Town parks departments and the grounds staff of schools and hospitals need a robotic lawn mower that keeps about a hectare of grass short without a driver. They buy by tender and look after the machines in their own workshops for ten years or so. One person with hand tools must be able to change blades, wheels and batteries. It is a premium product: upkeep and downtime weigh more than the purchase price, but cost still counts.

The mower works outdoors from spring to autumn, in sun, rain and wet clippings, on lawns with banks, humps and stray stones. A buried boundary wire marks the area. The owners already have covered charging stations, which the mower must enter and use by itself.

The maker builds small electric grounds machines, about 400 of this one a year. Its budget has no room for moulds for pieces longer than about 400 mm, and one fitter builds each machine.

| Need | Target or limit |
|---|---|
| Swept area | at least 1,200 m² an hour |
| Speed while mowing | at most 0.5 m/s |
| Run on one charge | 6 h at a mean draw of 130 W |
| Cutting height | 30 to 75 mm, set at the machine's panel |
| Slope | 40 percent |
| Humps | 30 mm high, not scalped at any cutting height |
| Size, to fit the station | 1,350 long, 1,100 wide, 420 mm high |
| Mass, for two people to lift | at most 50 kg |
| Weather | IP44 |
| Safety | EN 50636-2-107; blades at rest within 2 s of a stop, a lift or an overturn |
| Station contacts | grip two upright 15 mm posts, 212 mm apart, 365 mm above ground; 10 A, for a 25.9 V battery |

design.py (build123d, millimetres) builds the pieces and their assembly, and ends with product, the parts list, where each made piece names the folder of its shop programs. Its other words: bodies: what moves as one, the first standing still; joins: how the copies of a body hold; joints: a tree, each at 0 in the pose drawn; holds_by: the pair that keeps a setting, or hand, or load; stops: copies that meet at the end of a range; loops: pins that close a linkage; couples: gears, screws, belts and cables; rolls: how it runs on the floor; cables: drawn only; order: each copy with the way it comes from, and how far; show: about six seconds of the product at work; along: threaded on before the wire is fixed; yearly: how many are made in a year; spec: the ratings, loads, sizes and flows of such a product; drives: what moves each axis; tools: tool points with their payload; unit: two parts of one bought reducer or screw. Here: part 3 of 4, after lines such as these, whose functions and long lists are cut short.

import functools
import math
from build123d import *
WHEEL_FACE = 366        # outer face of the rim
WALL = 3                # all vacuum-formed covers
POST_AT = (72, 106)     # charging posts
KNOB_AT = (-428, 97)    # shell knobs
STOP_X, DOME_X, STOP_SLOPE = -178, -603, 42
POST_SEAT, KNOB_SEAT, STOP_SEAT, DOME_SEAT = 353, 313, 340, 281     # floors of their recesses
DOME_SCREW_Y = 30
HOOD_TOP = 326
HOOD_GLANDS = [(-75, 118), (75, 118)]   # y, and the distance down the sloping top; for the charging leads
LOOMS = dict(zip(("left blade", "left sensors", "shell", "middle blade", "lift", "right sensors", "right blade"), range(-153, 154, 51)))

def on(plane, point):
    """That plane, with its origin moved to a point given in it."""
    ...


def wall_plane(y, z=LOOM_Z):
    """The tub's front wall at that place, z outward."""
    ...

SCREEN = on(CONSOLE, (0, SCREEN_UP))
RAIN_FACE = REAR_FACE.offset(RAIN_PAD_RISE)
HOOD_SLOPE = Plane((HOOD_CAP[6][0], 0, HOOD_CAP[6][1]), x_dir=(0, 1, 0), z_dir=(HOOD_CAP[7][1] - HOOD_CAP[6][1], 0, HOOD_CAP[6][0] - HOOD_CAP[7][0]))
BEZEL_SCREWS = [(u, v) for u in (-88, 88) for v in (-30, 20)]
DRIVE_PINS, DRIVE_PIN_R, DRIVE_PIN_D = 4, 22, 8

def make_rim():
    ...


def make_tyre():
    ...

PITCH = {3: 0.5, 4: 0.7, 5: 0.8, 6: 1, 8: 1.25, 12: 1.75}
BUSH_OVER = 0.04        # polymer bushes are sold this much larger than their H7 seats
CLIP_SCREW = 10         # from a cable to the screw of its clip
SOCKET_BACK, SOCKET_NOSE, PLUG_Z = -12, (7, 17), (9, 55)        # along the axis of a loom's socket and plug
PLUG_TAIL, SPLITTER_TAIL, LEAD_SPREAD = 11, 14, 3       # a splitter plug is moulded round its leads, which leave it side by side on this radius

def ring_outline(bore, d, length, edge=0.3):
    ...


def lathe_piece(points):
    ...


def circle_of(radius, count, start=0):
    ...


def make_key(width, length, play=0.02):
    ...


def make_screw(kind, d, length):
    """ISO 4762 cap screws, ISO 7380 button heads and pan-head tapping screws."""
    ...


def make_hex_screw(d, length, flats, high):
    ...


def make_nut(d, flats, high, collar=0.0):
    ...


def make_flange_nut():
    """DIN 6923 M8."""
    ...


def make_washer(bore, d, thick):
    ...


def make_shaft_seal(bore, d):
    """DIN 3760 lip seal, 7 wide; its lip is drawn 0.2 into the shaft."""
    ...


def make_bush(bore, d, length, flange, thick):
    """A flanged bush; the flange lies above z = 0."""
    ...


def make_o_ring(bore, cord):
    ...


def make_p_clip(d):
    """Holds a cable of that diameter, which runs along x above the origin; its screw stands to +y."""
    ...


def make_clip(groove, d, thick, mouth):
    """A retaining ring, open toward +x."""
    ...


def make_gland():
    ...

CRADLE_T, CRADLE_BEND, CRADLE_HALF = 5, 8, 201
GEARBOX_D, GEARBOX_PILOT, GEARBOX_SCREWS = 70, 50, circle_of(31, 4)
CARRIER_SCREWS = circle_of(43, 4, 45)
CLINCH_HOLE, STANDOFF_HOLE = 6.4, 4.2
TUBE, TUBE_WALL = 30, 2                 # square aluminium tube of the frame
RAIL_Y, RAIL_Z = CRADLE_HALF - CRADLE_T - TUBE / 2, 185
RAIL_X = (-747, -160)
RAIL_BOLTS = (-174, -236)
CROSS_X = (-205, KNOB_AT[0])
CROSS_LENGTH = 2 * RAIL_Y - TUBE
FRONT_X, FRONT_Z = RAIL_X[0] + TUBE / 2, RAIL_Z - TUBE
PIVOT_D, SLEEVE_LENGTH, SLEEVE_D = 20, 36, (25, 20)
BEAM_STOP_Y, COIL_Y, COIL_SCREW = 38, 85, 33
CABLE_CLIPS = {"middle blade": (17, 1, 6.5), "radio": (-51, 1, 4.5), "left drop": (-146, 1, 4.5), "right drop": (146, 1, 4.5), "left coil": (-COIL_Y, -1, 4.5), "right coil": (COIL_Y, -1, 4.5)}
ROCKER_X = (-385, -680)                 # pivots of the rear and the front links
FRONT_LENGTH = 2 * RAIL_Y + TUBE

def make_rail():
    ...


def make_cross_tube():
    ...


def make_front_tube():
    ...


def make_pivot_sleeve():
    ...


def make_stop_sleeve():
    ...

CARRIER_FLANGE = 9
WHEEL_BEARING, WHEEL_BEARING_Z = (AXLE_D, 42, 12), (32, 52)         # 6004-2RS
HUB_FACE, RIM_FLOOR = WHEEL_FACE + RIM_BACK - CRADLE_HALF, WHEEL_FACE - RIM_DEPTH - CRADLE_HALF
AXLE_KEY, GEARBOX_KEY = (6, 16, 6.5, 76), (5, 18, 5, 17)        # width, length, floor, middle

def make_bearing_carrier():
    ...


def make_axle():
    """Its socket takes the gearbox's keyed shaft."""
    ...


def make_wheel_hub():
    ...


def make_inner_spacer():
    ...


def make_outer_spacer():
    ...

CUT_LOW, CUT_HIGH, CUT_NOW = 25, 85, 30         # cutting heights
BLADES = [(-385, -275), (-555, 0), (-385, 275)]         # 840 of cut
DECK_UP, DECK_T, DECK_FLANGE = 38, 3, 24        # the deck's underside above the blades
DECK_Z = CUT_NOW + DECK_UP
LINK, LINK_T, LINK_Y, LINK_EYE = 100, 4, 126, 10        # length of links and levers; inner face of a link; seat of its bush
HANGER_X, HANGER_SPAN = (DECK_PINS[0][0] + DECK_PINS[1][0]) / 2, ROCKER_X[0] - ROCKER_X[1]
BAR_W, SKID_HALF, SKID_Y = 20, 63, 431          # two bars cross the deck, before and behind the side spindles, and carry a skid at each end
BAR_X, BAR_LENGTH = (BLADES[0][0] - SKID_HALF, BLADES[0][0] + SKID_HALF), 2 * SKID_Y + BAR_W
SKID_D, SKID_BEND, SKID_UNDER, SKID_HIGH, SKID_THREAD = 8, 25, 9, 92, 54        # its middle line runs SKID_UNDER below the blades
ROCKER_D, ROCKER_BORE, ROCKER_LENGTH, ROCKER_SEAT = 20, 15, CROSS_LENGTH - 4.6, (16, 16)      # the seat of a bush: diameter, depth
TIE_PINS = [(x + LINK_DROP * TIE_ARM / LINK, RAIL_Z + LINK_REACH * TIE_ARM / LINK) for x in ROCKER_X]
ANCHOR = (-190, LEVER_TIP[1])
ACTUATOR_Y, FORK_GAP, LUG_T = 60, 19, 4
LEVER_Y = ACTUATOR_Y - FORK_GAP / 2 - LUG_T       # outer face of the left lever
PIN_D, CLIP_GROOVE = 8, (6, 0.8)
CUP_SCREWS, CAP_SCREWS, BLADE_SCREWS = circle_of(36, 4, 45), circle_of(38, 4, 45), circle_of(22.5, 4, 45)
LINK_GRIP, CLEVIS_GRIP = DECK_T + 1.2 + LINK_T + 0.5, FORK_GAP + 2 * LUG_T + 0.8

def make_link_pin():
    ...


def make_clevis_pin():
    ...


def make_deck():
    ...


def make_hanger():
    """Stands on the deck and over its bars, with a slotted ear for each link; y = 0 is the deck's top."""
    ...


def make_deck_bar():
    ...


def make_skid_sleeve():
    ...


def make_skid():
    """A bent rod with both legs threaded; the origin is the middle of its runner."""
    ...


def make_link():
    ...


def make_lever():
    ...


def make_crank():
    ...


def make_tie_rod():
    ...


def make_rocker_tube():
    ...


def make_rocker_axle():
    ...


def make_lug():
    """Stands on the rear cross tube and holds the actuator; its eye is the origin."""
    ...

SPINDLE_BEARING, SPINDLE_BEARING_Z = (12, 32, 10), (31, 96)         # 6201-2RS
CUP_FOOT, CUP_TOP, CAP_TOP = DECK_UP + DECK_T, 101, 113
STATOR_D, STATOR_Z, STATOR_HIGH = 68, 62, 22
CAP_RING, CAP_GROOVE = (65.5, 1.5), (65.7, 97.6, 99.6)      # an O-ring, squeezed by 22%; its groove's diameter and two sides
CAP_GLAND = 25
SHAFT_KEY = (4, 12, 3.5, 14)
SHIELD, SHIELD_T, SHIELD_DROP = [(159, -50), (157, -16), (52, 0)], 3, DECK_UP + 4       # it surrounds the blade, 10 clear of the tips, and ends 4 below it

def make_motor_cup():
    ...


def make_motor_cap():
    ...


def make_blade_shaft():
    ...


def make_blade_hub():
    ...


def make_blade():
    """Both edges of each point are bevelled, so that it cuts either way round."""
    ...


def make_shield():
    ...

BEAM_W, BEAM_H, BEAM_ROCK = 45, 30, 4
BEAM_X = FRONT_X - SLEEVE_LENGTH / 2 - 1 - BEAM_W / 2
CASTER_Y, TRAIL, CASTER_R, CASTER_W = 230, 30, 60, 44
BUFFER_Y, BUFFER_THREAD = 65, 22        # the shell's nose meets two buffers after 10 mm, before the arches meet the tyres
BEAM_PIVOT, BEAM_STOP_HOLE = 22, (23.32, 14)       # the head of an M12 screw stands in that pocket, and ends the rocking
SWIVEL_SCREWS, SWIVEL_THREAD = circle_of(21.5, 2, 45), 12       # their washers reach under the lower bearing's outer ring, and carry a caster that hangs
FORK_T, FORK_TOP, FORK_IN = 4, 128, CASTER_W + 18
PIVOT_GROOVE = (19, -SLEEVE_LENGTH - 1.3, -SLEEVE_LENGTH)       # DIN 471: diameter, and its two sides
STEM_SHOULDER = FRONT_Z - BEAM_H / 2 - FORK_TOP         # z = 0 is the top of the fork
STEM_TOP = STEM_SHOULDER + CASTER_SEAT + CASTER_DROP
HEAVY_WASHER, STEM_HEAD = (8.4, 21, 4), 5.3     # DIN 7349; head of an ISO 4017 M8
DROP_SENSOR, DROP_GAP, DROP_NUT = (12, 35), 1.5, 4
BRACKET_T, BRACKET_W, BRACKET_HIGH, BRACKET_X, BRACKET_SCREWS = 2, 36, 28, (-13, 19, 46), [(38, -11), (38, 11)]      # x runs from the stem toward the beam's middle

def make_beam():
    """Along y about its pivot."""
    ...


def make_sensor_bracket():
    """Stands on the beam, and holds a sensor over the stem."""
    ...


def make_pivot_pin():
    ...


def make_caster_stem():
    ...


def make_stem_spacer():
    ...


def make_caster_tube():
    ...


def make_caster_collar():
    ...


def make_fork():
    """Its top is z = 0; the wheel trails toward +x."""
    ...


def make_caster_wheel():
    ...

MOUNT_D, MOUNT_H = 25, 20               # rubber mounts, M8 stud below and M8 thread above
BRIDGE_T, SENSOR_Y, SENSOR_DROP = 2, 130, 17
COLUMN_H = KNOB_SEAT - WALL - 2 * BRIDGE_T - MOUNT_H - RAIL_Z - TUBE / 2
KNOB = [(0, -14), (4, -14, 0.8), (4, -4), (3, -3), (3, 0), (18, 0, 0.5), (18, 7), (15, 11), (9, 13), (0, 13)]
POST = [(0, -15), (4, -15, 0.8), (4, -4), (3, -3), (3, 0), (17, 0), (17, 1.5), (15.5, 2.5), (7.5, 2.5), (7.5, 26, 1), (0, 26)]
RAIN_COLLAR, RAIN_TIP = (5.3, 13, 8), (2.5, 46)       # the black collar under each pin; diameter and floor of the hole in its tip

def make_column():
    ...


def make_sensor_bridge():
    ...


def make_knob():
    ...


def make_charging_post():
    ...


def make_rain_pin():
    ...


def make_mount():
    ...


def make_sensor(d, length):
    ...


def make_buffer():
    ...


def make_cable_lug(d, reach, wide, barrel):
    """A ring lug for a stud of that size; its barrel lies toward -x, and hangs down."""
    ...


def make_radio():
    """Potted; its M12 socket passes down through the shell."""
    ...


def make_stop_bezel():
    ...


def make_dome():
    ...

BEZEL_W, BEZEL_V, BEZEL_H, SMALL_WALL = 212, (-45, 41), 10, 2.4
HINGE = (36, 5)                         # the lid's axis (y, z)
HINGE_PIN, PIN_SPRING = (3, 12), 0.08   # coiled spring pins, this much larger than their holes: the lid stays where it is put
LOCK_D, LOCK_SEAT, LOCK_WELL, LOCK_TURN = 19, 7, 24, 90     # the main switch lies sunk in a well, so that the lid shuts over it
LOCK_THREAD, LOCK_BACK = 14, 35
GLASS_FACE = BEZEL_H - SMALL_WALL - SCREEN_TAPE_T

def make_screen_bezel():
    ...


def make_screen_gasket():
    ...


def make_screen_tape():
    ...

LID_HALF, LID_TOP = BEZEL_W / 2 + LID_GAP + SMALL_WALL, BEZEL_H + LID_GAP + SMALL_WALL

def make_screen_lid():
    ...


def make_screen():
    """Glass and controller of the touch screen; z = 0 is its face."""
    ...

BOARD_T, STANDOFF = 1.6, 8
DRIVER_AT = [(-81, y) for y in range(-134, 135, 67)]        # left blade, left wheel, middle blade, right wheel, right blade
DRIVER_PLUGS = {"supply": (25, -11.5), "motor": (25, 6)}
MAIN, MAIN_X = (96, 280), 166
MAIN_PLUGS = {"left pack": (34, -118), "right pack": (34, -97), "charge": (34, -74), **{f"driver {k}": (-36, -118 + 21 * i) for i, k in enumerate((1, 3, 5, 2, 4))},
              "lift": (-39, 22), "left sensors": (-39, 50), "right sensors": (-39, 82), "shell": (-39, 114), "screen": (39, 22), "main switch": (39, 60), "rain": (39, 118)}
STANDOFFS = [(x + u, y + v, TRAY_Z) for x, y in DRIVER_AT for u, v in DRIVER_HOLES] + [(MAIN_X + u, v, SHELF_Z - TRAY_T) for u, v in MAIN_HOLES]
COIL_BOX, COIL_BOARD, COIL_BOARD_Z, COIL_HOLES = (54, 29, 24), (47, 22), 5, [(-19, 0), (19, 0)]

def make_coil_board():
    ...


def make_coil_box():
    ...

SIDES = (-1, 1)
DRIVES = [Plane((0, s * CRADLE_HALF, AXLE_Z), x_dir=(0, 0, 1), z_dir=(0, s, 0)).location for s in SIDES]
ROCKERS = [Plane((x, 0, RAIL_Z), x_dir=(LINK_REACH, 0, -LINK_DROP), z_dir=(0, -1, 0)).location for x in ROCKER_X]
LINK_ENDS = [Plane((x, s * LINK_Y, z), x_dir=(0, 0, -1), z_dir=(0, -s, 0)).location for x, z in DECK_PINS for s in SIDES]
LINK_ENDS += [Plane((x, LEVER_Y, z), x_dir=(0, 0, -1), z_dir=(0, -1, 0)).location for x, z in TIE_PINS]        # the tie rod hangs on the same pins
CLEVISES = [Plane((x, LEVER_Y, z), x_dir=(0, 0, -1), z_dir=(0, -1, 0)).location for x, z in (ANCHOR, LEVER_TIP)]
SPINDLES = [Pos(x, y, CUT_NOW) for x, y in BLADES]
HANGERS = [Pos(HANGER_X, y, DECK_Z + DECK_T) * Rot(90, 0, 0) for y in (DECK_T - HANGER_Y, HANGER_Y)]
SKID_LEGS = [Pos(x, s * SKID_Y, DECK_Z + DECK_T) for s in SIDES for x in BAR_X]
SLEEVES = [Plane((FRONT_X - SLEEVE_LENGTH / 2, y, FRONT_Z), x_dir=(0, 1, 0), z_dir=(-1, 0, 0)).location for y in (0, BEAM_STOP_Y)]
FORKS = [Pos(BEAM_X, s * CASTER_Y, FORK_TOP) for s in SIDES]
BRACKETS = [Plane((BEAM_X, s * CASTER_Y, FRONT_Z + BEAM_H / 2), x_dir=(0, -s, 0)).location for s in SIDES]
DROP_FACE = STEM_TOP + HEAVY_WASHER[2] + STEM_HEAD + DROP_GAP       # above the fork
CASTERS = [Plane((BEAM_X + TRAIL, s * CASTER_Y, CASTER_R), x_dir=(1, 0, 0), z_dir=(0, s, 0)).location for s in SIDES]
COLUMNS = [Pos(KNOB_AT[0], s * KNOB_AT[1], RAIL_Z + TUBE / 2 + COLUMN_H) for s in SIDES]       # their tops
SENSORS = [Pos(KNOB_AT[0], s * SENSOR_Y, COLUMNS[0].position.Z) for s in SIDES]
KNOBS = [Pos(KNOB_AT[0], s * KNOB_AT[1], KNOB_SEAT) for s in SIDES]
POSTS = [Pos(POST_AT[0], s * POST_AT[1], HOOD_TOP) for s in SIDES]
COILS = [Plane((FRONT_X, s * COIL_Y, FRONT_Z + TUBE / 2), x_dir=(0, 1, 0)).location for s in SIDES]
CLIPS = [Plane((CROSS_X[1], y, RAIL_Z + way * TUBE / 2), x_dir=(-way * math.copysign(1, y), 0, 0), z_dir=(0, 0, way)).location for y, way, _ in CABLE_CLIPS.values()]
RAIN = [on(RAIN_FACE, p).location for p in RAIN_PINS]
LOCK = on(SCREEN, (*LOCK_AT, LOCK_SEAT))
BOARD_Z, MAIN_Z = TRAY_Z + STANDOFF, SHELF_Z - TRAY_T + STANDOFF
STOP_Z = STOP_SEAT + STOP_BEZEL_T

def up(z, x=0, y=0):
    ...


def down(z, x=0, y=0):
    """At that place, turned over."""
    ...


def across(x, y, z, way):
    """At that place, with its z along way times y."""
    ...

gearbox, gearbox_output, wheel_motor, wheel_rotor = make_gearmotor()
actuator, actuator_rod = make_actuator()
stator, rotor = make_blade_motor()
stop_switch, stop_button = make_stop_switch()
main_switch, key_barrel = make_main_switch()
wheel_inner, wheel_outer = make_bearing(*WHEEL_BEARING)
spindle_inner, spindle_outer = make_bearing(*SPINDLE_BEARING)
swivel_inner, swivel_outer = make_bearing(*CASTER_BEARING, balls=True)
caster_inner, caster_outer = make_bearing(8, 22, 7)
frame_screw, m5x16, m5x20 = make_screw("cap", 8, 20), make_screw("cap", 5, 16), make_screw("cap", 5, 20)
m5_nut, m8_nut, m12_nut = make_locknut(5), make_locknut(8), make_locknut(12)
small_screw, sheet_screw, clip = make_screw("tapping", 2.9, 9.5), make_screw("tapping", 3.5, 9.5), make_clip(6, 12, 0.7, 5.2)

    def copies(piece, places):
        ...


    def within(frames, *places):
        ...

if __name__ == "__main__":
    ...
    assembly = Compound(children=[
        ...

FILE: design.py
        *copies(lathe_piece([(2.5, -0.9), (CLINCH_HOLE / 2, -0.9), (CLINCH_HOLE / 2, 0), (4.35, 0), (4.35, 2), (2.5, 2)]), within(DRIVES, *[down(-CRADLE_T, *p) for p in CARRIER_SCREWS])),  # Clinch nut
        *copies(make_bearing_carrier(), DRIVES),  # Bearing carrier
        *copies(m5x16, within(DRIVES, *[up(CARRIER_FLANGE, *p) for p in CARRIER_SCREWS])),  # Carrier screw
        *copies(gearbox, DRIVES),  # Gearbox
        *copies(gearbox_output, DRIVES),  # Gearbox output
        *copies(wheel_motor, DRIVES),  # Wheel motor
        *copies(wheel_rotor, DRIVES),  # Wheel rotor
        *copies(m5x20, within(DRIVES, *[up(CARRIER_FLANGE, *p) for p in GEARBOX_SCREWS])),  # Gearbox screw
        *copies(make_key(*GEARBOX_KEY[:2], play=0), within(DRIVES, up(GEARBOX_KEY[3], GEARBOX_KEY[2]))),  # Gearbox key
        *copies(make_axle(), DRIVES),  # Axle
        *copies(wheel_inner, within(DRIVES, *map(up, WHEEL_BEARING_Z))),  # Wheel bearing inner
        *copies(wheel_outer, within(DRIVES, *map(up, WHEEL_BEARING_Z))),  # Wheel bearing outer
        *copies(make_inner_spacer(), within(DRIVES, up(44))),  # Inner spacer
        *copies(make_outer_spacer(), within(DRIVES, up(44))),  # Outer spacer
        *copies(make_clip(38, 44.4, 1.75, 10), within(DRIVES, up(64))),  # Circlip
        *copies(make_washer(20.1, 26, 1), within(DRIVES, up(64))),  # Shim
        *copies(make_shaft_seal(30, 42), within(DRIVES, up(68))),  # Wheel seal
        *copies(make_key(*AXLE_KEY[:2]), within(DRIVES, up(AXLE_KEY[3], AXLE_KEY[2]))),  # Axle key
        *copies(make_wheel_hub(), DRIVES),  # Wheel hub
        *copies(lathe_piece([(0, 0), (4, 0, 0.8), (4, 20, 0.8), (0, 20)]), within(DRIVES, *[up(78, *p) for p in circle_of(DRIVE_PIN_R, DRIVE_PINS)])),  # Drive pin
        *copies(make_rim(), within(DRIVES, up(WHEEL_FACE - CRADLE_HALF))),  # Rim
        *copies(make_tyre(), within(DRIVES, up(WHEEL_FACE - CRADLE_HALF))),  # Tyre
        *copies(make_washer(*HEAVY_WASHER), within(DRIVES, up(RIM_FLOOR))),  # Wheel washer
        *copies(make_washer(8.2, 16, 1), within(DRIVES, up(RIM_FLOOR + HEAVY_WASHER[2]))),  # Wheel spring
        *copies(make_screw("button", 8, 20), within(DRIVES, up(RIM_FLOOR + HEAVY_WASHER[2] + 1))),  # Wheel screw

        *copies(make_rail(), [Pos(RAIL_X[0], s * RAIL_Y, RAIL_Z) * Rot(90 - 90 * s, 0, 0) for s in SIDES]),  # Rail
        *copies(make_cross_tube(), [Pos(x, -CROSS_LENGTH / 2, RAIL_Z) * Rot(0, 0, 90) for x in CROSS_X]),  # Cross tube
        Pos(FRONT_X, -FRONT_LENGTH / 2, FRONT_Z) * Rot(0, 0, 90) * make_front_tube(),  # Front tube-1
        SLEEVES[0] * down(0) * make_pivot_sleeve(),  # Pivot sleeve-1
        SLEEVES[1] * down(0) * make_stop_sleeve(),  # Stop sleeve-1
        *copies(make_lug(), [Pos(ANCHOR[0], y, ANCHOR[1]) * Rot(90, 0, 0) for y in (ACTUATOR_Y - FORK_GAP / 2, ACTUATOR_Y + FORK_GAP / 2 + LUG_T)]),  # Actuator lug
        *copies(frame_screw, [across(x, s * (RAIL_Y + TUBE / 2 - TUBE_WALL), RAIL_Z, -s) for s in SIDES for x in RAIL_BOLTS]),  # Rail screw
        *copies(m8_nut, [across(x, s * CRADLE_HALF, RAIL_Z, s) for s in SIDES for x in RAIL_BOLTS]),  # Rail nut
        CLIPS[0] * make_p_clip(CABLE_CLIPS["middle blade"][2]),  # Large cable clip-1
        *copies(make_p_clip(CABLE_CLIPS["radio"][2]), CLIPS[1:]),  # Small cable clip
        *copies(sheet_screw, within(CLIPS, up(2, 0, CLIP_SCREW))),  # Clip screw

        *copies(make_rocker_axle(), within(ROCKERS, up(-CROSS_LENGTH / 2))),  # Rocker axle
        *copies(frame_screw, [across(x, s * (CROSS_LENGTH / 2 + TUBE_WALL), RAIL_Z, s) for x in ROCKER_X for s in SIDES]),  # Rocker screw
        *copies(make_rocker_tube(), within(ROCKERS, up(-ROCKER_LENGTH / 2))),  # Rocker tube
        *copies(make_bush(12.08, ROCKER_SEAT[0] + BUSH_OVER, 15, 22, 2), within(ROCKERS, up(ROCKER_LENGTH / 2), down(-ROCKER_LENGTH / 2))),  # Rocker bush
        *copies(make_link(), within(ROCKERS, up(LINK_Y), up(-LINK_Y - LINK_T))),  # Link
        *copies(make_lever(), within(ROCKERS[:1], *[up(z - ACTUATOR_Y) * Rot(0, 0, 90) for z in (FORK_GAP / 2, -FORK_GAP / 2 - LUG_T)])),  # Lever
        ROCKERS[1] * up(-LEVER_Y - LINK_T) * Rot(0, 0, 90) * make_crank(),  # Crank-1
        across(TIE_PINS[0][0] - HANGER_SPAN / 2, LEVER_Y - 1.2, TIE_PINS[0][1], -1) * make_tie_rod(),  # Tie rod-1
        *copies(make_bush(PIN_D + 0.03, LINK_EYE + BUSH_OVER, LINK_T, 15, 1), LINK_ENDS),  # Link bush
        *copies(make_link_pin(), within(LINK_ENDS, up(DECK_T + 1.2))),  # Link pin
        *copies(clip, within(LINK_ENDS, down(DECK_T + 1.15 - LINK_GRIP))),  # Link clip
        Pos(ANCHOR[0], ACTUATOR_Y, ANCHOR[1]) * actuator,  # Lift actuator-1
        Pos(ANCHOR[0], ACTUATOR_Y, ANCHOR[1]) * actuator_rod,  # Actuator rod-1
        *copies(make_washer(PIN_D + 0.03, LINK_EYE + BUSH_OVER, 15), within(CLEVISES, up(-LUG_T - (FORK_GAP + 15) / 2))),  # Eye bush
        *copies(make_clevis_pin(), CLEVISES),  # Clevis pin
        *copies(clip, within(CLEVISES, down(-CLEVIS_GRIP - 0.05))),  # Clevis clip

        up(DECK_Z) * make_deck(),  # Deck-1
        *copies(make_hanger(), HANGERS),  # Hanger
        *copies(make_deck_bar(), [Pos(x, -BAR_LENGTH / 2, DECK_Z + DECK_T + TUBE / 2) * Rot(0, 0, 90) for x in BAR_X]),  # Deck bar
        *copies(make_skid(), [Pos(BLADES[0][0], s * SKID_Y, CUT_NOW - SKID_UNDER) for s in SIDES]),  # Skid
        *copies(make_skid_sleeve(), within(SKID_LEGS, up(TUBE_WALL))),  # Skid sleeve
        *copies(make_flange_nut(), within(SKID_LEGS, down(0), up(TUBE))),  # Skid nut
        *copies(make_shield(), within(SPINDLES, up(DECK_UP))),  # Shield
        *copies(make_motor_cup(), SPINDLES),  # Motor cup
        *copies(make_bush(5.5, 8, SHIELD_T, 12, 1), within(SPINDLES, *[down(DECK_UP - SHIELD_T, *p) for p in CUP_SCREWS])),  # Shield bush
        *copies(m5x16, within(SPINDLES, *[down(DECK_UP - SHIELD_T - 1, *p) for p in CUP_SCREWS])),  # Cup screw
        *copies(stator, within(SPINDLES, up(STATOR_Z))),  # Blade stator
        *copies(rotor, within(SPINDLES, up(STATOR_Z))),  # Blade rotor
        *copies(make_blade_shaft(), SPINDLES),  # Blade shaft
        *copies(spindle_inner, within(SPINDLES, *map(up, SPINDLE_BEARING_Z))),  # Spindle bearing inner
        *copies(spindle_outer, within(SPINDLES, *map(up, SPINDLE_BEARING_Z))),  # Spindle bearing outer
        *copies(make_washer(26, 31.6, 1), within(SPINDLES, up(106))),  # Wave spring
        *copies(make_shaft_seal(18, 30), within(SPINDLES, down(29))),  # Spindle seal
        *copies(make_motor_cap(), SPINDLES),  # Motor cap
        *copies(make_o_ring(*CAP_RING), within(SPINDLES, up(sum(CAP_GROOVE[1:]) / 2))),  # Cap seal
        *copies(make_screw("cap", 4, 20), within(SPINDLES, *[up(CAP_TOP, *p) for p in CAP_SCREWS])),  # Cap screw
        *copies(make_gland(), within(SPINDLES, up(CAP_TOP, CAP_GLAND))),  # Motor gland
        *copies(make_key(*SHAFT_KEY[:2]), within(SPINDLES, up(SHAFT_KEY[3], SHAFT_KEY[2]))),  # Blade key
        *copies(make_blade_hub(), SPINDLES),  # Blade hub
        *copies(make_washer(5.3, 15, 2), within(SPINDLES, down(0))),  # Hub washer
        *copies(make_screw("button", 5, 12), within(SPINDLES, down(-2))),  # Hub screw
        *copies(make_blade(), SPINDLES),  # Blade
        *copies(make_screw("button", 5, 10), within(SPINDLES, *[down(0, *p) for p in BLADE_SCREWS])),  # Blade screw

        Pos(BEAM_X, 0, FRONT_Z) * make_beam(),  # Front beam-1
        *copies(make_bush(PIVOT_D + 0.06, BEAM_PIVOT + BUSH_OVER, 15, 25, 1), within(SLEEVES[:1], down(1), up(1 + BEAM_W))),  # Beam bush
        SLEEVES[0] * make_pivot_pin(),  # Pivot pin-1
        SLEEVES[0] * down(PIVOT_GROOVE[2] - 0.05) * make_clip(PIVOT_GROOVE[0], 24.2, 1.2, 6),  # Pivot circlip-1
        SLEEVES[1] * make_screw("cap", 12, 55),  # Stop screw-1
        SLEEVES[1] * down(-SLEEVE_LENGTH) * m12_nut,  # Stop screw nut-1
        *copies(make_fork(), FORKS),  # Caster fork
        *copies(make_caster_stem(), FORKS),  # Caster stem
        *copies(swivel_inner, within(FORKS, up(STEM_SHOULDER), up(STEM_SHOULDER + 18))),  # Swivel bearing inner
        *copies(swivel_outer, within(FORKS, up(STEM_SHOULDER), up(STEM_SHOULDER + 18))),  # Swivel bearing outer
        *copies(make_stem_spacer(), within(FORKS, up(STEM_SHOULDER + 9))),  # Stem spacer
        *copies(make_washer(5.3, 15, 2), within(FORKS, *[down(STEM_SHOULDER, *p) for p in SWIVEL_SCREWS])),  # Swivel washer
        *copies(make_screw("button", 5, 12), within(FORKS, *[down(STEM_SHOULDER - 2, *p) for p in SWIVEL_SCREWS])),  # Swivel screw
        *copies(make_washer(*HEAVY_WASHER), within(FORKS, up(STEM_TOP))),  # Stem washer
        *copies(make_hex_screw(8, 20, 13, STEM_HEAD), within(FORKS, up(STEM_TOP + HEAVY_WASHER[2]))),  # Stem screw
        *copies(make_sensor_bracket(), BRACKETS),  # Sensor bracket
        *copies(make_screw("cap", 5, 12), within(BRACKETS, *[up(BRACKET_T, *p) for p in BRACKET_SCREWS])),  # Bracket screw
        *copies(make_sensor(*DROP_SENSOR), within(FORKS, up(DROP_FACE))),  # Drop sensor
        *copies(make_nut(12, 17, DROP_NUT), within(BRACKETS, up(BRACKET_HIGH), down(BRACKET_HIGH - BRACKET_T))),  # Drop sensor nut
        *copies(make_buffer(), [Plane((BEAM_X - BEAM_W / 2, s * BUFFER_Y, FRONT_Z), z_dir=(-1, 0, 0)).location for s in SIDES]),  # Nose buffer
        *copies(make_caster_wheel(), CASTERS),  # Caster wheel
        *copies(caster_inner, within(CASTERS, down(CASTER_W / 2), up(-CASTER_W / 2))),  # Caster bearing inner
        *copies(caster_outer, within(CASTERS, down(CASTER_W / 2), up(-CASTER_W / 2))),  # Caster bearing outer
        *copies(make_caster_tube(), within(CASTERS, up(7 - CASTER_W / 2))),  # Caster tube
        *copies(make_caster_collar(), within(CASTERS, up(CASTER_W / 2), down(-CASTER_W / 2))),  # Caster collar
        *copies(make_screw("cap", 8, 80), within(CASTERS, up(FORK_IN / 2 + FORK_T))),  # Caster bolt
        *copies(m8_nut, within(CASTERS, down(-FORK_IN / 2 - FORK_T))),  # Caster nut
        *copies(make_coil_box(), COILS),  # Coil box
        *copies(make_coil_board(), within(COILS, up(COIL_BOARD_Z))),  # Coil board
        *copies(small_screw, within(COILS, *[down(COIL_BOARD_Z, *p) for p in COIL_HOLES])),  # Coil board screw
        *copies(sheet_screw, within(COILS, up(2.4, -COIL_SCREW), up(2.4, COIL_SCREW))),  # Coil box screw

        *copies(make_column(), within(COLUMNS, up(-COLUMN_H))),  # Column
        *copies(frame_screw, within(COLUMNS, down(-COLUMN_H - TUBE_WALL))),  # Column screw
        *copies(make_mount(), within(COLUMNS, up(BRIDGE_T)) + POSTS),  # Rubber mount
        *copies(make_sensor_bridge(), [up(COLUMNS[0].position.Z + z, KNOB_AT[0]) for z in (0, BRIDGE_T + MOUNT_H)]),  # Sensor bridge
        *copies(lathe_piece([(0, 0), (6, 0, 0.2), (6, 4, 0.2), (0, 4)]), within(SENSORS, down(BRIDGE_T + MOUNT_H))),  # Magnet
        *copies(make_sensor(8, 30), within(SENSORS, up(-SENSOR_DROP))),  # Bump sensor
        *copies(make_nut(8, 13, 4), within(SENSORS, up(BRIDGE_T), down(0))),  # Sensor nut
        *copies(make_washer(8.4, 16, 0.5), KNOBS),  # Knob spring
        *copies(make_knob(), within(KNOBS, up(0.5))),  # Shell knob
        *copies(make_washer(7.5, 22, 3), within(POSTS, down(0.5 - WALL))),  # Mount washer
        *copies(m8_nut, within(POSTS, down(-WALL - 2.5))),  # Mount nut
        *copies(make_cable_lug(8, 32, 7, 5), within(POSTS, up(MOUNT_H))),  # Cable lug
        *copies(make_washer(8.2, 16, 1), within(POSTS, up(MOUNT_H + 1))),  # Post spring
        *copies(make_washer(8.4, 24, 2), within(POSTS, up(MOUNT_H + 2))),  # Post washer
        *copies(make_charging_post(), within(POSTS, up(POST_SEAT - HOOD_TOP))),  # Charging post
        Pos(STOP_X, 0, STOP_SEAT) * make_stop_bezel(),  # Stop bezel-1
        Pos(STOP_X, 0, STOP_Z) * stop_switch,  # Stop switch-1
        Pos(STOP_X, 0, STOP_Z) * stop_button,  # Stop button-1
        down(STOP_SEAT - WALL, STOP_X) * make_nut(22, 27, 5),  # Stop nut-1
        Pos(DOME_X, 0, DOME_SEAT) * make_radio(),  # Radio module-1
        Pos(DOME_X, 0, DOME_SEAT) * make_dome(),  # Antenna dome-1
        *copies(make_screw("tapping", 3.5, 13), [down(DOME_SEAT - WALL, DOME_X, s * DOME_SCREW_Y) for s in SIDES]),  # Dome screw

        SCREEN.location * make_screen_gasket(),  # Screen gasket-1
        SCREEN.location * make_screen_bezel(),  # Screen bezel-1
        SCREEN.location * up(GLASS_FACE) * make_screen_tape(),  # Screen tape-1
        SCREEN.location * up(GLASS_FACE) * make_screen(),  # Touch screen-1
        LOCK.location * main_switch,  # Main switch-1
        LOCK.location * key_barrel,  # Key barrel-1
        LOCK.location * down(-SMALL_WALL) * make_nut(LOCK_D, 22, 3),  # Main switch nut-1
        SCREEN.location * make_screen_lid(),  # Screen lid-1

        *copies(lathe_piece(ring_outline(1.6, HINGE_PIN[0] + PIN_SPRING, HINGE_PIN[1], 0.2)), [SCREEN.location * Pos(s * LID_HALF, *HINGE) * Rot(0, -90 * s, 0) for s in SIDES]),  # Hinge pin
        *copies(small_screw, [SCREEN.location * down(-WALL, *p) for p in BEZEL_SCREWS]),  # Bezel screw
        *copies(make_washer(*RAIN_COLLAR), RAIN),  # Rain pin collar
        *copies(make_rain_pin(), within(RAIN, up(RAIN_COLLAR[2]))),  # Rain pin
        *copies(make_washer(4.6, 14, 2.4), within(RAIN, down(0.4 - WALL))),  # Rain pin seal
        *copies(make_cable_lug(5, 17, 4, 3), within(RAIN, up(-WALL - 3) * Rot(0, 0, 180))),  # Rain pin lug
        *copies(m5_nut, within(RAIN, down(-WALL - 3))),  # Rain pin nut
    ])


# ---------------------------------------------------------------- the product
def made(name, material, finish, **more):
    return {name: {"folder": name.lower().replace(" ", "_"), "material": material, "finish": finish, **more}}


def bought(what, *names, **more):
    return {name: {"bought": what, **more} for name in names}


def thread(male, d, start, end, pitch=None):
    place = lambda p: list(p) if isinstance(p, tuple) else [0, 0, p]
    return {"male": male, "d": d, "pitch": pitch or PITCH[d], "from": place(start), "to": place(end)}


def nth(name, k, count=1):
    """The copies of that piece which belong to the k-th unit, counted from 0."""
    return [f"{name}-{k * count + i + 1}" for i in range(count)]


def each(name, count):
    return nth(name, 0, count)


def unit(k, *names, **counts):
    return [c for name in names for c in nth(name, k)] + [c for name, n in counts.items() for c in nth(name.replace("_", " "), k, n)]


def pairs(first, second, how):
    """Joins copies one to one; a shorter second list serves several of the first each."""
    return [[a, second[i * len(second) // len(first)], how] for i, a in enumerate(first)]


def put(names, way=None, travel=60):
    names = [names] if isinstance(names, str) else names
    return {"put": names, "from": list(way), "travel": travel} if way else {"put": names}


def group(name, *steps):
    return {"group": name, "steps": list(steps)}


def back(way):
    return tuple(-v for v in way)


def bearing(name, number):
    return [f"{name} bearing inner-{number}", f"{name} bearing outer-{number}"]


ABOVE, BELOW, AHEAD, BEHIND, LEFT, RIGHT = (0, 0, 1), (0, 0, -1), (-1, 0, 0), (1, 0, 0), (0, -1, 0), (0, 1, 0)
OUT = (LEFT, RIGHT)
SIDE_NAMES, BLADE_NAMES, ROCKER_NAMES = ("left", "right"), ("left blade", "middle blade", "right blade"), ("rear links", "front links")


def drive_steps(k):
    out, inward = OUT[k], OUT[1 - k]
    return [group(f"gearmotor {k + 1}", put(unit(k, "Gearbox", "Gearbox output", "Wheel motor", "Wheel rotor")), put(unit(k, "Gearbox key"), ABOVE, 10)),
            group(f"drive {k + 1}", put(unit(k, "Bearing carrier")), put(bearing("Wheel", 2 * k + 1), out), put(unit(k, "Outer spacer"), out), put(unit(k, "Inner spacer"), out),
                  put(bearing("Wheel", 2 * k + 2), out), put(unit(k, "Circlip"), out, 20), put(unit(k, "Axle"), inward, 110), put(unit(k, "Shim"), out, 40),
                  {"put": unit(k, "Axle key"), "path": [[0, 0, 4], [0, 40 * out[1], 0]]}, put(unit(k, "Wheel seal"), out, 40),
                  put(f"@gearmotor {k + 1}", inward, 40), put(unit(k, Gearbox_screw=4), out, 30)),
            put(f"@drive {k + 1}", out, 210), put(unit(k, Carrier_screw=4), out, 30)]


def wheel_steps(k):
    out = OUT[k]
    return [group(f"hub {k + 1}", put(unit(k, "Wheel hub")), put(unit(k, Drive_pin=4), out, 30)), put(f"@hub {k + 1}", out, 50),
            group(f"wheel {k + 1}", put(unit(k, "Rim")), put(unit(k, "Tyre"), OUT[1 - k], 140)), put(f"@wheel {k + 1}", out, 140),
            put(unit(k, "Wheel washer"), out, 80), put(unit(k, "Wheel spring"), out, 80), put(unit(k, "Wheel screw"), out, 90)]


def spindle_steps(k):
    return [group(f"rotor {k + 1}", put(unit(k, "Blade shaft")), put(unit(k, "Blade rotor"), ABOVE), put(bearing("Spindle", 2 * k + 2), ABOVE, 20)),
            group(f"cap {k + 1}", put(unit(k, "Motor cap")), put(unit(k, "Cap seal"), BELOW, 10)),
            group(f"spindle {k + 1}", put(unit(k, "Motor cup")), put(bearing("Spindle", 2 * k + 1), ABOVE, 80), put(unit(k, "Spindle seal"), BELOW, 20), put(unit(k, "Blade stator"), ABOVE),
                  put(f"@rotor {k + 1}", ABOVE, 110), put(unit(k, "Wave spring"), ABOVE, 20), put(f"@cap {k + 1}", ABOVE, 20), put(unit(k, Cap_screw=4), ABOVE, 30),
                  put(unit(k, "Motor gland"), ABOVE, 20), put(unit(k, "Blade key"), BEHIND, 10)),
            put(f"@spindle {k + 1}", ABOVE), put(unit(k, "Shield"), BELOW), put(unit(k, Shield_bush=4), BELOW, 30), put(unit(k, Cup_screw=4), BELOW, 40),
            put(unit(k, "Blade hub"), BELOW, 40), put(unit(k, "Hub washer"), BELOW, 10), put(unit(k, "Hub screw"), BELOW, 20)]


def rocker_steps(k):
    levers = [put("Lever-1", LEFT, 230), put("Lever-2", RIGHT, 110)] if k == 0 else [put("Crank-1", RIGHT, 130)]
    sided = lambda name, travel, ways=OUT: [put(f"{name}-{2 * k + i + 1}", ways[i], travel) for i in (0, 1)]
    return [group(f"rocker {k + 1}", put(unit(k, "Rocker tube")), *levers, *sided("Link", 50), *sided("Link bush", 10, OUT[::-1]), put(f"Link bush-{5 + k}", LEFT, 10),
                  *sided("Rocker bush", 20), put(unit(k, "Rocker axle"), LEFT, 340)),
            put(f"@rocker {k + 1}", BELOW, 160), *sided("Rocker screw", 50)]


def caster_steps(k):
    out, inward = OUT[k], OUT[1 - k]
    return [group(f"caster wheel {k + 1}", put(unit(k, "Caster wheel")), put(bearing("Caster", 2 * k + 1), out, 20), put(unit(k, "Caster tube"), inward), put(bearing("Caster", 2 * k + 2), inward, 20),
                  put(f"Caster collar-{2 * k + 1}", out, 10), put(f"Caster collar-{2 * k + 2}", inward, 10)),
            group(f"caster {k + 1}", put(unit(k, "Caster fork")), put(unit(k, "Caster stem"), ABOVE, 10), put(f"@caster wheel {k + 1}", BELOW, 90),
                  put(unit(k, "Caster bolt"), out, 90), put(unit(k, "Caster nut"), inward, 20)),
            put(bearing("Swivel", 2 * k + 2), BELOW, 40), put(unit(k, "Stem spacer"), BELOW, 30), put(bearing("Swivel", 2 * k + 1), BELOW, 20),
            put(unit(k, Swivel_washer=2), BELOW, 10), put(unit(k, Swivel_screw=2), BELOW, 20),
            put(f"@caster {k + 1}", BELOW), put(unit(k, "Stem washer"), ABOVE, 10), put(unit(k, "Stem screw"), ABOVE, 25),
            group(f"drop sensor {k + 1}", put(unit(k, "Sensor bracket")), put(unit(k, "Drop sensor"), ABOVE, 20), put(f"Drop sensor nut-{2 * k + 1}", ABOVE, 30), put(f"Drop sensor nut-{2 * k + 2}", BELOW, 12)),
            put(f"@drop sensor {k + 1}", ABOVE, 30), put(unit(k, Bracket_screw=2), ABOVE, 20)]


def skid_steps(k):
    nuts = unit(k, Skid_nut=4)
    return [put(unit(k, Skid_sleeve=2), OUT[k], 25), group(f"skid {k + 1}", put(unit(k, "Skid")), put(nuts[::2], ABOVE)), put(f"@skid {k + 1}", BELOW), put(nuts[1::2], ABOVE, 20)]


def mount_steps():
    nuts = each("Sensor nut", 4)
    return [put(each("Column", 2), ABOVE, 20), put(each("Column screw", 2), BELOW, 50),
            group("sensors", put("Sensor bridge-1"), put(each("Bump sensor", 2), BELOW, 30), put(nuts[::2], ABOVE, 20), put(nuts[1::2], BELOW, 25)),
            put("@sensors", ABOVE, 30), put(each("Rubber mount", 2), ABOVE, 30),
            group("magnets", put("Sensor bridge-2"), put(each("Magnet", 2), BELOW, 10)), put("@magnets", ABOVE, 20)]


def coil_steps(k):
    return [group(f"coil {k + 1}", put(unit(k, "Coil box")), put(unit(k, "Coil board"), BELOW, 20), put(unit(k, Coil_board_screw=2), BELOW, 20)),
            put(f"@coil {k + 1}", ABOVE, 30), put(unit(k, Coil_box_screw=2), ABOVE, 30)]


def cable(d, colour, *points):
    """points: (place, direction) on the chassis, or (body, place, direction)."""
    return {"d": d, "finish": f"{colour} rubber", "through": [[p[0] if len(p) > 2 else "chassis", list(p[-2]), list(p[-1])] for p in points]}


def main_plug(name, way=ABOVE):
    return (MAIN_X + MAIN_PLUGS[name][0], MAIN_PLUGS[name][1], MAIN_Z + 12), way


def driver_plug(k, name, way):
    return (DRIVER_AT[k][0] + DRIVER_PLUGS[name][0], DRIVER_AT[k][1] + DRIVER_PLUGS[name][1], BOARD_Z + 14), way


def through(plane, start, end):
    """Two points that lead a cable straight along a gland's axis."""
    way = plane.z_dir * (1 if end > start else -1)
    return [(plane.from_local_coords((0, 0, z)), way) for z in (start, end)]


def in_wall(loom, z, beside=(0, 0)):
    """A point on the axis of that loom's socket, or beside it, leading outward."""
    plane = wall_plane(LOOMS[loom])
    return plane.from_local_coords((*beside, z)), plane.z_dir


def socket_lead(loom):
    """From a plug of the main board, over packs and motors, to the back of its socket."""
    return cable(6, "grey", main_plug(loom), ((80, MAIN_PLUGS[loom][1], 268), AHEAD), ((-70, LOOMS[loom], 205), (-0.5, 0, -1)), in_wall(loom, SOCKET_BACK))


def branch(loom, d, colour, *way, beside=(0, 0)):
    """A lead from that loom's plug, outside the tub."""
    return cable(d, colour, in_wall(loom, PLUG_Z[1], beside), *way)


def in_clip(name):
    """Two points that lead a cable forward through a clip."""
    y, way, d = CABLE_CLIPS[name]
    return [((CROSS_X[1] + x, y, RAIL_Z + way * (TUBE / 2 + 1 + d / 2)), AHEAD) for x in (16, -16)]


def blade_leads(k, *way):
    """From the driver to the socket, and from the plug to the motor."""
    (x, y), loom = BLADES[k], BLADE_NAMES[k]
    return [cable(6.5, "black", driver_plug(2 * k, "motor", ABOVE), in_wall(loom, SOCKET_BACK)),
            branch(loom, 6.5, "black", *way, *[("deck", (x + CAP_GLAND, y, CUT_NOW + z), BELOW) for z in (CAP_TOP + 26, STATOR_Z + STATOR_HIGH + 7)])]


def sensor_leads(k):
    """Bump sensor, boundary coil and drop sensor of one side."""
    s, side = SIDES[k], SIDE_NAMES[k]
    bump, drop, coil = [(s * u, v) for u, v in circle_of(LEAD_SPREAD, 3)]
    lead = lambda beside, *way: branch(f"{side} sensors", 4.5, "grey", *way, beside=beside)
    return [lead(bump, ((-228, s * 106, 152), AHEAD), ((-290, s * 108, 215), (-1, 0, 0.6)), ((-390, s * 116, 238), (-1, s * 0.3, 0)), ((SENSORS[k] * up(-SENSOR_DROP)).position, ABOVE)),
            lead(coil, ((-250, s * COIL_Y, 165), AHEAD), *in_clip(f"{side} coil"), ((-672, s * COIL_Y, 168), AHEAD), ((COILS[k] * up(COIL_BOARD_Z + BOARD_T + 3, 0, -COIL_BOARD[1] / 2)).position, AHEAD)),
            lead(drop, ((-228, s * 98, 152), AHEAD), ((-290, s * 100, 208), (-1, 0, 0.6)), ((-368, s * 128, 220), (-1, s * 0.8, 0)), *in_clip(f"{side} drop"),
                 ((-650, s * 152, 212), (-1, s * 0.2, 0)), ((-745, s * 215, 256), (-1, s * 0.7, 0)), ("beam", (FORKS[k] * up(DROP_FACE + DROP_SENSOR[1])).position, BELOW))]


def service_loop(y):
    """Slack that lies over the packs, so that the hood lifts 200 mm with its leads plugged in."""
    return [((170, y, 258), AHEAD), ((70, y, 258), AHEAD), ((50, y, 278), ABOVE), ((70, y, 298), BEHIND), ((140, y, 298), BEHIND)]


def charge_lead(k):
    """Inside the hood it swings across and back, for slack."""
    s, gland, far = SIDES[k], on(HOOD_SLOPE, HOOD_GLANDS[k]), (30, -130)[k]
    return cable(4.5, ("red", "blue")[k], ((POST_AT[0] - 32, s * POST_AT[1], HOOD_TOP + 18.5), AHEAD), ((-75, s * 76, 346), AHEAD), *through(gland, 23, -10),
                 ((-45, s * 70, 262), BEHIND), ((0, (s * 70 + far) / 2, 276 + 4 * s), (0, -s, 0)), ((40, far, 284), BEHIND), ((165, -70, 285), BEHIND), main_plug("charge", BELOW))


ALUMINIUM, SHEET, TUBE_ALLOY, STAINLESS, TURNED = "aluminium 6061-T6", "aluminium 5052-H32", "aluminium 6063-T6", "stainless steel 304", "stainless steel 303"
A2 = dict(material=STAINLESS, finish="stainless steel")
RINGS = dict(material="bearing steel 100Cr6", finish="steel")
NYLON = dict(material="PA6", finish="black plastic")
FOAM = dict(material="foam", finish="black foam")
POLYMER = dict(material="acetal (POM)", finish="dark grey plastic")
GEARMOTOR = "planetary gearbox 70:1 with brushless motor 24 V 120 W 3000 rpm, Hall sensors and spring-applied brake 24 V 0.4 N m"
BLADE_MOTOR = "frameless brushless motor 68 x 22, 24 V 100 W 3000 rpm, with Hall sensors"
ACTUATOR = "linear actuator 24 V 15 W, 500 N, stroke 60 mm, self-locking lead screw 12 x 3, limit switches and Hall counter"
STOP_SWITCH = "22 mm stop push button switch IP65 with M12 socket, two normally closed contacts 24 V 3 A"
MAIN_SWITCH = "19 mm key switch IP65 with sealing ring, off-on, 28 V 4 A, key free in both positions, with lead and JST VH plug"
POLES = {"Motor": "3 power poles 12 A and 5 signal poles", "Sensor": "12 poles", "Shell": "8 poles", "Lift": "5 poles"}
PLUGS = {"Motor": "field-wired M12 cable plug", "Sensor": "moulded three-way M12 splitter plug", "Shell": "moulded two-way M12 splitter plug", "Lift": "field-wired M12 cable plug"}
SOCKET_COUNTS = {"Motor": 3, "Sensor": 2, "Shell": 1, "Lift": 1}
PATCH = "with locking patch"
LID_AXIS = SCREEN.from_local_coords((0, *HINGE))
WALL_WAY, SLOPE_WAY, SCREEN_WAY, RAIN_WAY = wall_plane(0).z_dir, HOOD_SLOPE.z_dir, SCREEN.z_dir, RAIN_FACE.z_dir

product = {
    "name": "Three-blade robotic lawn mower",
    "yearly": 400,
    "pieces": {
        **made("Shell", "ASA", "#26282c plastic"), **made("Hood", "ASA", "black plastic"), **made("Tub", "ASA", "black plastic"), **made("Shield", "ASA", "black plastic"),
        **made("Rim", "PA6-GF30", "white plastic"), **made("Tyre", "rubber NR", "black rubber"), **made("Caster wheel", "PA6-GF30", "black plastic"),
        **made("Screen bezel", "ASA", "black plastic"), **made("Screen lid", "ASA", "black plastic"), **made("Antenna dome", "ASA", "black plastic"),
        **made("Coil box", "ASA", "black plastic"), **made("Stop bezel", "ASA", "black plastic"), **made("Hood seal", "foam", "black foam"), **made("Screen gasket", "foam", "black foam"),
        **made("Screen tape", "foam", "black foam"),
        **made("Cradle", SHEET, "black paint"), **made("Tray", SHEET, "aluminium"), **made("Battery strap", SHEET, "aluminium"), **made("Deck", SHEET, "aluminium"),
        **made("Hanger", SHEET, "aluminium"), **made("Actuator lug", SHEET, "aluminium"), **made("Sensor bridge", SHEET, "aluminium"), **made("Sensor bracket", SHEET, "aluminium"),
        **made("Deck bar", TUBE_ALLOY, "aluminium"), **made("Blade shaft", "alloy steel 42CrMo4", "blackened steel"),       # quenched and tempered, for stone strikes
        **made("Rail", TUBE_ALLOY, "aluminium"), **made("Cross tube", TUBE_ALLOY, "aluminium"), **made("Front tube", TUBE_ALLOY, "aluminium"), **made("Pack fence", TUBE_ALLOY, "aluminium"),
        **made("Pivot sleeve", ALUMINIUM, "aluminium"), **made("Stop sleeve", ALUMINIUM, "aluminium"), **made("Strap pillar", ALUMINIUM, "aluminium"),
        **made("Bearing carrier", ALUMINIUM, "aluminium"), **made("Outer spacer", ALUMINIUM, "aluminium"), **made("Motor cup", ALUMINIUM, "aluminium"), **made("Motor cap", ALUMINIUM, "aluminium"),
        **made("Front beam", ALUMINIUM, "aluminium"), **made("Column", ALUMINIUM, "aluminium"), **made("Blade hub", ALUMINIUM, "dark grey anodised aluminium"),
        **made("Shell knob", ALUMINIUM, "black anodised aluminium", threads=[thread(True, 8, KNOB[0][1], -4)]),
        **made("Link", STAINLESS, "stainless steel"), **made("Lever", STAINLESS, "stainless steel"), **made("Rocker tube", STAINLESS, "stainless steel"),
        **made("Crank", STAINLESS, "stainless steel"), **made("Tie rod", STAINLESS, "stainless steel"),
        **made("Skid", STAINLESS, "stainless steel", threads=[thread(True, 8, (s * SKID_HALF, 0, SKID_HIGH), (s * SKID_HALF, 0, SKID_HIGH - SKID_THREAD)) for s in SIDES]),
        **made("Caster fork", STAINLESS, "stainless steel"), **made("Caster stem", STAINLESS, "stainless steel"), **made("Blade", "stainless steel 420", "stainless steel"),
        **made("Charging post", "stainless steel 316", "stainless steel", threads=[thread(True, 8, POST[0][1], -4)]),
        **{name: made(name, TURNED, "stainless steel")[name] for name in ("Axle", "Wheel hub", "Inner spacer", "Rocker axle", "Link pin", "Clevis pin", "Pivot pin",
                                                                         "Stem spacer", "Caster tube", "Caster collar", "Rain pin")},
        **made("Main board", "FR4", "green"), **made("Driver board", "FR4", "green"), **made("Coil board", "FR4", "green"), **made("Skid sleeve", ALUMINIUM, "aluminium"),

        **bought(GEARMOTOR, "Gearbox", material="steel", finish="steel", grams=1100, threads=[thread(False, 5, (*p, 0), (*p, -13)) for p in GEARBOX_SCREWS]),
        **bought(GEARMOTOR, "Gearbox output", material="steel", finish="steel", grams=400),
        **bought(GEARMOTOR, "Wheel motor", material="steel", finish="black paint", grams=1050),
        **bought(GEARMOTOR, "Wheel rotor", material="steel", finish="steel", grams=280),
        **bought(BLADE_MOTOR, "Blade stator", material="steel", finish="copper", grams=390), **bought(BLADE_MOTOR, "Blade rotor", material="steel", finish="steel", grams=140),
        **bought(ACTUATOR, "Lift actuator", material="aluminium", finish="aluminium", grams=720), **bought(ACTUATOR, "Actuator rod", material=STAINLESS, finish="stainless steel", grams=130),
        **bought("lithium-ion battery pack 25.9 V 21 Ah, 7S6P, with 30 A protection board, 40 A fuse, thermistor and XT60 lead", "Battery pack", material="ABS", finish="blue plastic", grams=2800),
        **bought(STOP_SWITCH, "Stop switch", **NYLON, grams=25, threads=[thread(True, 22, 0, -16, 1)]), **bought(STOP_SWITCH, "Stop button", material="PC", finish="#d01c24 plastic", grams=10),
        **bought("switch nut M22 x 1", "Stop nut", **NYLON, threads=[thread(False, 22, 0, 5, 1)]),
        **bought(MAIN_SWITCH, "Main switch", material="zinc", finish="chrome", grams=25, threads=[thread(True, LOCK_D, 0, -LOCK_THREAD, 1)]),
        **bought(MAIN_SWITCH, "Key barrel", material="zinc", finish="chrome", grams=10), **bought("switch nut M19 x 1", "Main switch nut", **A2, threads=[thread(False, LOCK_D, 0, 3, 1)]),
        **bought("4.3 inch touch screen module with serial controller, 5 V 1.5 W", "Touch screen", material="glass", finish="dark grey glass", grams=110),
        **bought("GNSS, GSM and Bluetooth module with antennas, potted IP67, M12 socket, 5 V 2 W", "Radio module", material="ABS", finish="black plastic", grams=45),
        **bought("inductive proximity sensor M12 x 35, 4 mm, NPN normally open, 5 V, IP67", "Drop sensor", **A2, grams=20, threads=[thread(True, 12, 0, DROP_SENSOR[1], 1)]),
        **bought("sensor nut M12 x 1", "Drop sensor nut", **A2, threads=[thread(False, 12, 0, DROP_NUT, 1)]),
        **bought("three-axis Hall sensor M8 x 30, SENT output, 5 V, IP67", "Bump sensor", **A2, grams=12, threads=[thread(True, 8, 0, 30, 1)]), **bought("ISO4035 M8x1", "Sensor nut", **A2),
        **bought("MAGNET 12x4", "Magnet"),
        **bought("rubber mount 25 x 20, 40 Shore A, M8 stud and M8 bush", "Rubber mount", material="rubber NR", finish="black rubber", grams=30,
                 threads=[thread(True, 8, 0, -20), thread(False, 8, MOUNT_H, MOUNT_H - 9)]),
        **bought("rubber buffer 25 x 20, 70 Shore A, M8 stud", "Nose buffer", material="rubber NR", finish="black rubber", grams=25, threads=[thread(True, 8, 0, -20)]),
        **{f"{kind} socket": {"bought": f"rear-mounted panel socket M16 x 1.5 with O-ring seal, IP67, {poles}, with lead", **NYLON, "grams": 15,
                              "threads": [thread(True, 16, -WALL, SOCKET_NOSE[0], 1.5), thread(True, 12, *SOCKET_NOSE, 1)]} for kind, poles in POLES.items()},
        **{f"{kind} plug": {"bought": f"{PLUGS[kind]}, IP67, {poles}", **NYLON, "grams": 15, "threads": [thread(False, 12, PLUG_Z[0], SOCKET_NOSE[1], 1)]} for kind, poles in POLES.items()},
        **bought("ring cable lug M8, 4 mm2", "Cable lug", material="copper", finish="tin"), **bought("ring cable lug M5, 0.5 mm2", "Rain pin lug", material="copper", finish="tin"),
        **bought("BEARING 6004-2RS", "Wheel bearing inner", "Wheel bearing outer", **RINGS), **bought("BEARING 6201-2RS", "Spindle bearing inner", "Spindle bearing outer", **RINGS),
        **bought("BEARING 6002-2RS", "Swivel bearing inner", "Swivel bearing outer", **RINGS), **bought("BEARING 608-2RS", "Caster bearing inner", "Caster bearing outer", **RINGS),
        **bought("shaft seal DIN 3760 30 x 42 x 7", "Wheel seal", material="rubber NBR", finish="black rubber"),
        **bought("shaft seal DIN 3760 18 x 30 x 7", "Spindle seal", material="rubber NBR", finish="black rubber"),
        **bought("grommet 70 x 75 x 3", "Grommet", material="rubber EPDM", finish="black rubber"),
        **bought("self-adhesive rubber washer 5.3 x 15 x 3", "Rear spacer", material="rubber EPDM", finish="black rubber"),
        **bought("self-adhesive rubber washer 5.3 x 15 x 2.5", "Front spacer", material="rubber EPDM", finish="black rubber"),
        **bought("steel-backed rubber sealing washer for M8, 22 x 3", "Mount washer", material="rubber EPDM", finish="black rubber"),
        **bought("steel-backed rubber sealing washer for M5, 14 x 2.4", "Rain pin seal", material="rubber EPDM", finish="black rubber"),
        **bought("ORING 65.5x1.5", "Cap seal", material="rubber NBR", finish="black rubber"), **bought("ORING 5x1.8", "Stud seal", material="rubber NBR", finish="black rubber"),
        **bought("self-adhesive foam tape 20 x 6", "Strap pad", **FOAM), **bought("self-adhesive foam tape 15 x 3", "Fence tape", **FOAM),
        **bought("foam tube 12 x 24", "Pillar pad", **FOAM),
        **bought("pressure vent M12 x 1.5 with membrane and seal, IP67", "Vent", **NYLON, threads=[thread(True, 12, 0, -10, 1.5)]),
        **bought("nylon P-clip 6.5", "Large cable clip", **NYLON), **bought("nylon P-clip 4.5", "Small cable clip", **NYLON),
        **bought("flanged polymer bush 12 x 16 x 15", "Rocker bush", **POLYMER), **bought("flanged polymer bush 8 x 10 x 4", "Link bush", **POLYMER),
        **bought("flanged polymer bush 20 x 22 x 15", "Beam bush", **POLYMER), **bought("polymer bush 8 x 10 x 15", "Eye bush", **POLYMER),
        **bought("circlip DIN 472 42 x 1.75", "Circlip", material="spring steel", finish="blackened steel", flexible=True),
        **bought("circlip DIN 471 20 x 1.2", "Pivot circlip", material="spring steel", finish="blackened steel"),
        **bought("DIN137 M8", "Knob spring", **A2),
        **bought("wave spring washer for a 32 mm bearing, 26 x 31.6, free height 3", "Wave spring", material="spring steel", finish="blackened steel"),
        **bought("disc spring DIN 2093 A16, 8.2 x 16 x 0.9, free height 1.25", "Post spring", "Wheel spring", material="stainless spring steel 301", finish="stainless steel"),
        **bought("shim ring 20 x 26 x 1", "Shim", **A2), **bought("DIN6799 6", "Link clip", "Clevis clip", **A2),
        **bought("parallel key DIN 6885 6 x 6 x 16", "Axle key", **A2), **bought("parallel key DIN 6885 5 x 5 x 18", "Gearbox key", **A2), **bought("parallel key DIN 6885 4 x 4 x 12", "Blade key", **A2),
        **bought("ISO2338 8x20", "Drive pin", **A2), **bought("coiled spring pin ISO 8751 3 x 12", "Hinge pin", material="stainless spring steel 301", finish="stainless steel"),
        **bought("flanged compression limiter M5, 5.5 x 8 x 3", "Shield bush", **A2),
        **bought("GLAND M12", "Hood gland", "Motor gland", **NYLON),
        **bought("gland locknut M16 x 1.5", "Socket nut", **NYLON, threads=[thread(False, 16, 0, 5, 1.5)]),
        **bought("gland locknut M12 x 1.5", "Hood gland nut", "Vent nut", **NYLON, threads=[thread(False, 12, 0, 5, 1.5)]),
        **bought("STANDOFF M3x8", "Standoff"), **bought("STUD M5x12", "Pack stud"), **bought("STUD M5x18", "Tray stud"), **bought("CLINCH M5", "Clinch nut"),
        # Machine screws that go into a tapped hole carry a nylon patch; the others have lock nuts.
        **bought(f"ISO4762 M8x20 {PATCH}", "Rocker screw", "Column screw", **A2), **bought("ISO4762 M8x20", "Rail screw", **A2),
        **bought("ISO4762 M8x80", "Caster bolt", **A2), **bought("ISO4762 M12x55", "Stop screw", **A2),
        **bought(f"ISO4762 M5x20 {PATCH}", "Gearbox screw", **A2), **bought(f"ISO4762 M5x16 {PATCH}", "Carrier screw", "Cup screw", **A2),
        **bought(f"ISO4762 M5x12 {PATCH}", "Strap screw", "Bracket screw", **A2), **bought(f"ISO4762 M4x20 {PATCH}", "Cap screw", **A2),
        **bought(f"ISO7380 M8x20 {PATCH}", "Wheel screw", **A2), **bought(f"ISO4017 M8x20 {PATCH}", "Stem screw", material="steel", finish="zinc steel"),
        **bought(f"ISO7380 M5x14 {PATCH}", "Rear hood screw", **A2), **bought(f"ISO4017 M5x12 {PATCH}", "Front hood screw", **A2),      # a spanner reaches the front pair behind the tyres
        **bought(f"ISO7380 M5x12 {PATCH}", "Hub screw", "Swivel screw", **A2), **bought(f"ISO7380 M5x10 {PATCH}", "Blade screw", **A2), **bought(f"ISO7380 M3x6 {PATCH}", "Board screw", **A2),
        **bought("TAPPING 2.9x9.5", "Bezel screw", "Coil board screw", **A2), **bought("TAPPING 3.5x9.5", "Coil box screw", "Clip screw", **A2), **bought("TAPPING 3.5x13", "Dome screw", **A2),
        **bought("ISO7040 M5", "Tray nut", "Fence nut", "Rain pin nut", **A2), **bought("ISO7040 M8", "Rail nut", "Caster nut", "Mount nut", **A2),
        **bought("ISO7040 M12", "Stop screw nut", **A2), **bought("serrated flange nut DIN 6923 M8", "Skid nut", **A2, threads=[thread(False, 8, 0, 8)]),
        **bought("heavy washer DIN 7349 8.4 x 21 x 4", "Wheel washer", "Stem washer", **A2),
        **bought("heavy washer DIN 7349 5.3 x 15 x 2", "Hub washer", "Swivel washer", **A2), **bought("large washer ISO 7093 5", "Hood washer", **A2), **bought("large washer ISO 7093 8", "Post washer", **A2),
        **bought("nylon spacer 5.3 x 13 x 8", "Rain pin collar", **NYLON),
    },
    "bodies": {
        "chassis": ["Cradle-1"],        # with the shell, which floats 10 mm on its rubber mounts
        **{f"{side} wheel": unit(k, "Rim", "Tyre", "Wheel hub", "Axle", "Axle key", "Gearbox key", "Gearbox output", "Inner spacer", "Shim", "Wheel washer", "Wheel spring", "Wheel screw", Drive_pin=4, Wheel_bearing_inner=2)
           for k, side in enumerate(SIDE_NAMES)},
        **{f"{side} rotor": unit(k, "Wheel rotor") for k, side in enumerate(SIDE_NAMES)},
        "rear links": unit(0, "Rocker tube", Link=2, Link_bush=2, Rocker_bush=2, Lever=2) + ["Link bush-5", "Clevis pin-2", "Clevis clip-2"],
        "front links": unit(1, "Rocker tube", Link=2, Link_bush=2, Rocker_bush=2, Link_pin=2, Link_clip=2) + ["Crank-1", "Link bush-6"],
        "tie rod": ["Tie rod-1"] + unit(2, Link_pin=2, Link_clip=2), "deck pins": unit(0, Link_pin=2, Link_clip=2),
        "actuator": ["Lift actuator-1", "Eye bush-1"], "actuator rod": ["Actuator rod-1", "Eye bush-2"],
        "deck": unit(0, "Deck", Hanger=2, Deck_bar=2, Skid=2, Skid_sleeve=4, Skid_nut=8, Shield=3, Shield_bush=12, Motor_cup=3, Cup_screw=12, Blade_stator=3, Spindle_bearing_outer=6, Wave_spring=3,
                     Spindle_seal=3, Motor_cap=3, Cap_seal=3, Cap_screw=12, Motor_gland=3),
        **{name: unit(k, "Blade", "Blade hub", "Blade shaft", "Blade rotor", "Blade key", "Hub washer", "Hub screw", Blade_screw=4, Spindle_bearing_inner=2) for k, name in enumerate(BLADE_NAMES)},
        "beam": unit(0, "Front beam", Beam_bush=2, Swivel_bearing_outer=4, Swivel_washer=4, Swivel_screw=4, Sensor_bracket=2, Bracket_screw=4, Drop_sensor=2, Drop_sensor_nut=4, Nose_buffer=2),
        **{f"{side} rings": unit(k, "Stem spacer", Swivel_bearing_inner=2) for k, side in enumerate(SIDE_NAMES)},
        **{f"{side} fork": unit(k, "Caster fork", "Caster stem", "Stem washer", "Stem screw", "Caster tube", "Caster bolt", "Caster nut", Caster_bearing_inner=2, Caster_collar=2)
           for k, side in enumerate(SIDE_NAMES)},
        **{f"{side} caster": unit(k, "Caster wheel", Caster_bearing_outer=2) for k, side in enumerate(SIDE_NAMES)},
        "lid": ["Screen lid-1"], "stop button": ["Stop button-1"], "key barrel": ["Key barrel-1"],
    },
    "joins": [
        # TIG welds. The frame is welded in a jig, with the rocker axles between its rails as spacers.
        *[[tube, rail, "weld"] for tube in each("Cross tube", 2) + ["Front tube-1"] for rail in each("Rail", 2)], *pairs(["Pivot sleeve-1", "Stop sleeve-1"], ["Front tube-1"], "weld"),
        *pairs(each("Actuator lug", 2), ["Cross tube-1"], "weld"), *pairs(each("Link", 4), each("Rocker tube", 2), "weld"), *pairs(each("Lever", 2), ["Rocker tube-1"], "weld"),
        ["Crank-1", "Rocker tube-2", "weld"], *pairs(each("Caster stem", 2), each("Caster fork", 2), "weld"),
        # The deck is stitch welded, clamped flat on the jig's table.
        *pairs(each("Deck bar", 2) + each("Hanger", 2), ["Deck-1"], "weld"), *[[hanger, bar, "weld"] for hanger in each("Hanger", 2) for bar in each("Deck bar", 2)],
        *pairs(each("Clinch nut", 8), ["Cradle-1"], "press"), *pairs(each("Standoff", len(STANDOFFS)) + each("Pack stud", 4) + each("Tray stud", 4), ["Tray-1"], "press"),
        *pairs(each("Wheel bearing outer", 4), each("Bearing carrier", 2), "press"), *pairs(each("Wheel bearing inner", 4), each("Axle", 2), "press"),
        *pairs(each("Wheel seal", 2), each("Bearing carrier", 2), "press"), *pairs(each("Circlip", 2), each("Bearing carrier", 2), "snap"),
        *pairs(each("Gearbox key", 2), each("Gearbox output", 2), "press"), *pairs(each("Drive pin", 8), each("Wheel hub", 2), "press"), *pairs(each("Tyre", 2), each("Rim", 2), "press"),
        *pairs(each("Spindle bearing outer", 6)[::2], each("Motor cup", 3), "press"), *pairs(each("Spindle bearing inner", 6), each("Blade shaft", 3), "press"),
        *pairs(each("Spindle bearing outer", 6)[1::2], each("Motor cap", 3), "glue"),       # retaining compound, which cures once the wave spring has set the preload
        *pairs(each("Spindle seal", 3), each("Motor cup", 3), "press"), *pairs(each("Blade stator", 3), each("Motor cup", 3), "glue"), *pairs(each("Blade rotor", 3), each("Blade shaft", 3), "glue"),
        *pairs(each("Rocker bush", 4), each("Rocker tube", 2), "press"), *pairs(each("Link bush", 6), each("Link", 4) + ["Lever-1", "Crank-1"], "press"), *pairs(each("Beam bush", 2), ["Front beam-1"], "press"),
        *pairs(each("Eye bush", 2), ["Lift actuator-1", "Actuator rod-1"], "press"),
        *pairs(each("Link clip", 6), each("Link pin", 6), "snap"), *pairs(each("Clevis clip", 2), each("Clevis pin", 2), "snap"), ["Pivot circlip-1", "Pivot pin-1", "snap"],
        *pairs(each("Swivel bearing outer", 4), ["Front beam-1"], "press"), *pairs(each("Caster bearing outer", 4), each("Caster wheel", 2), "press"),
        *pairs(each("Hinge pin", 2), ["Screen bezel-1"], "press"), *pairs(each("Grommet", 2), ["Tub-1"], "snap"),
        *pairs(each("Magnet", 2) + each("Rubber mount", 2), ["Sensor bridge-2"], "glue"),
        *pairs(each("Rear spacer", 2) + each("Front spacer", 2), ["Cradle-1"], "glue"),
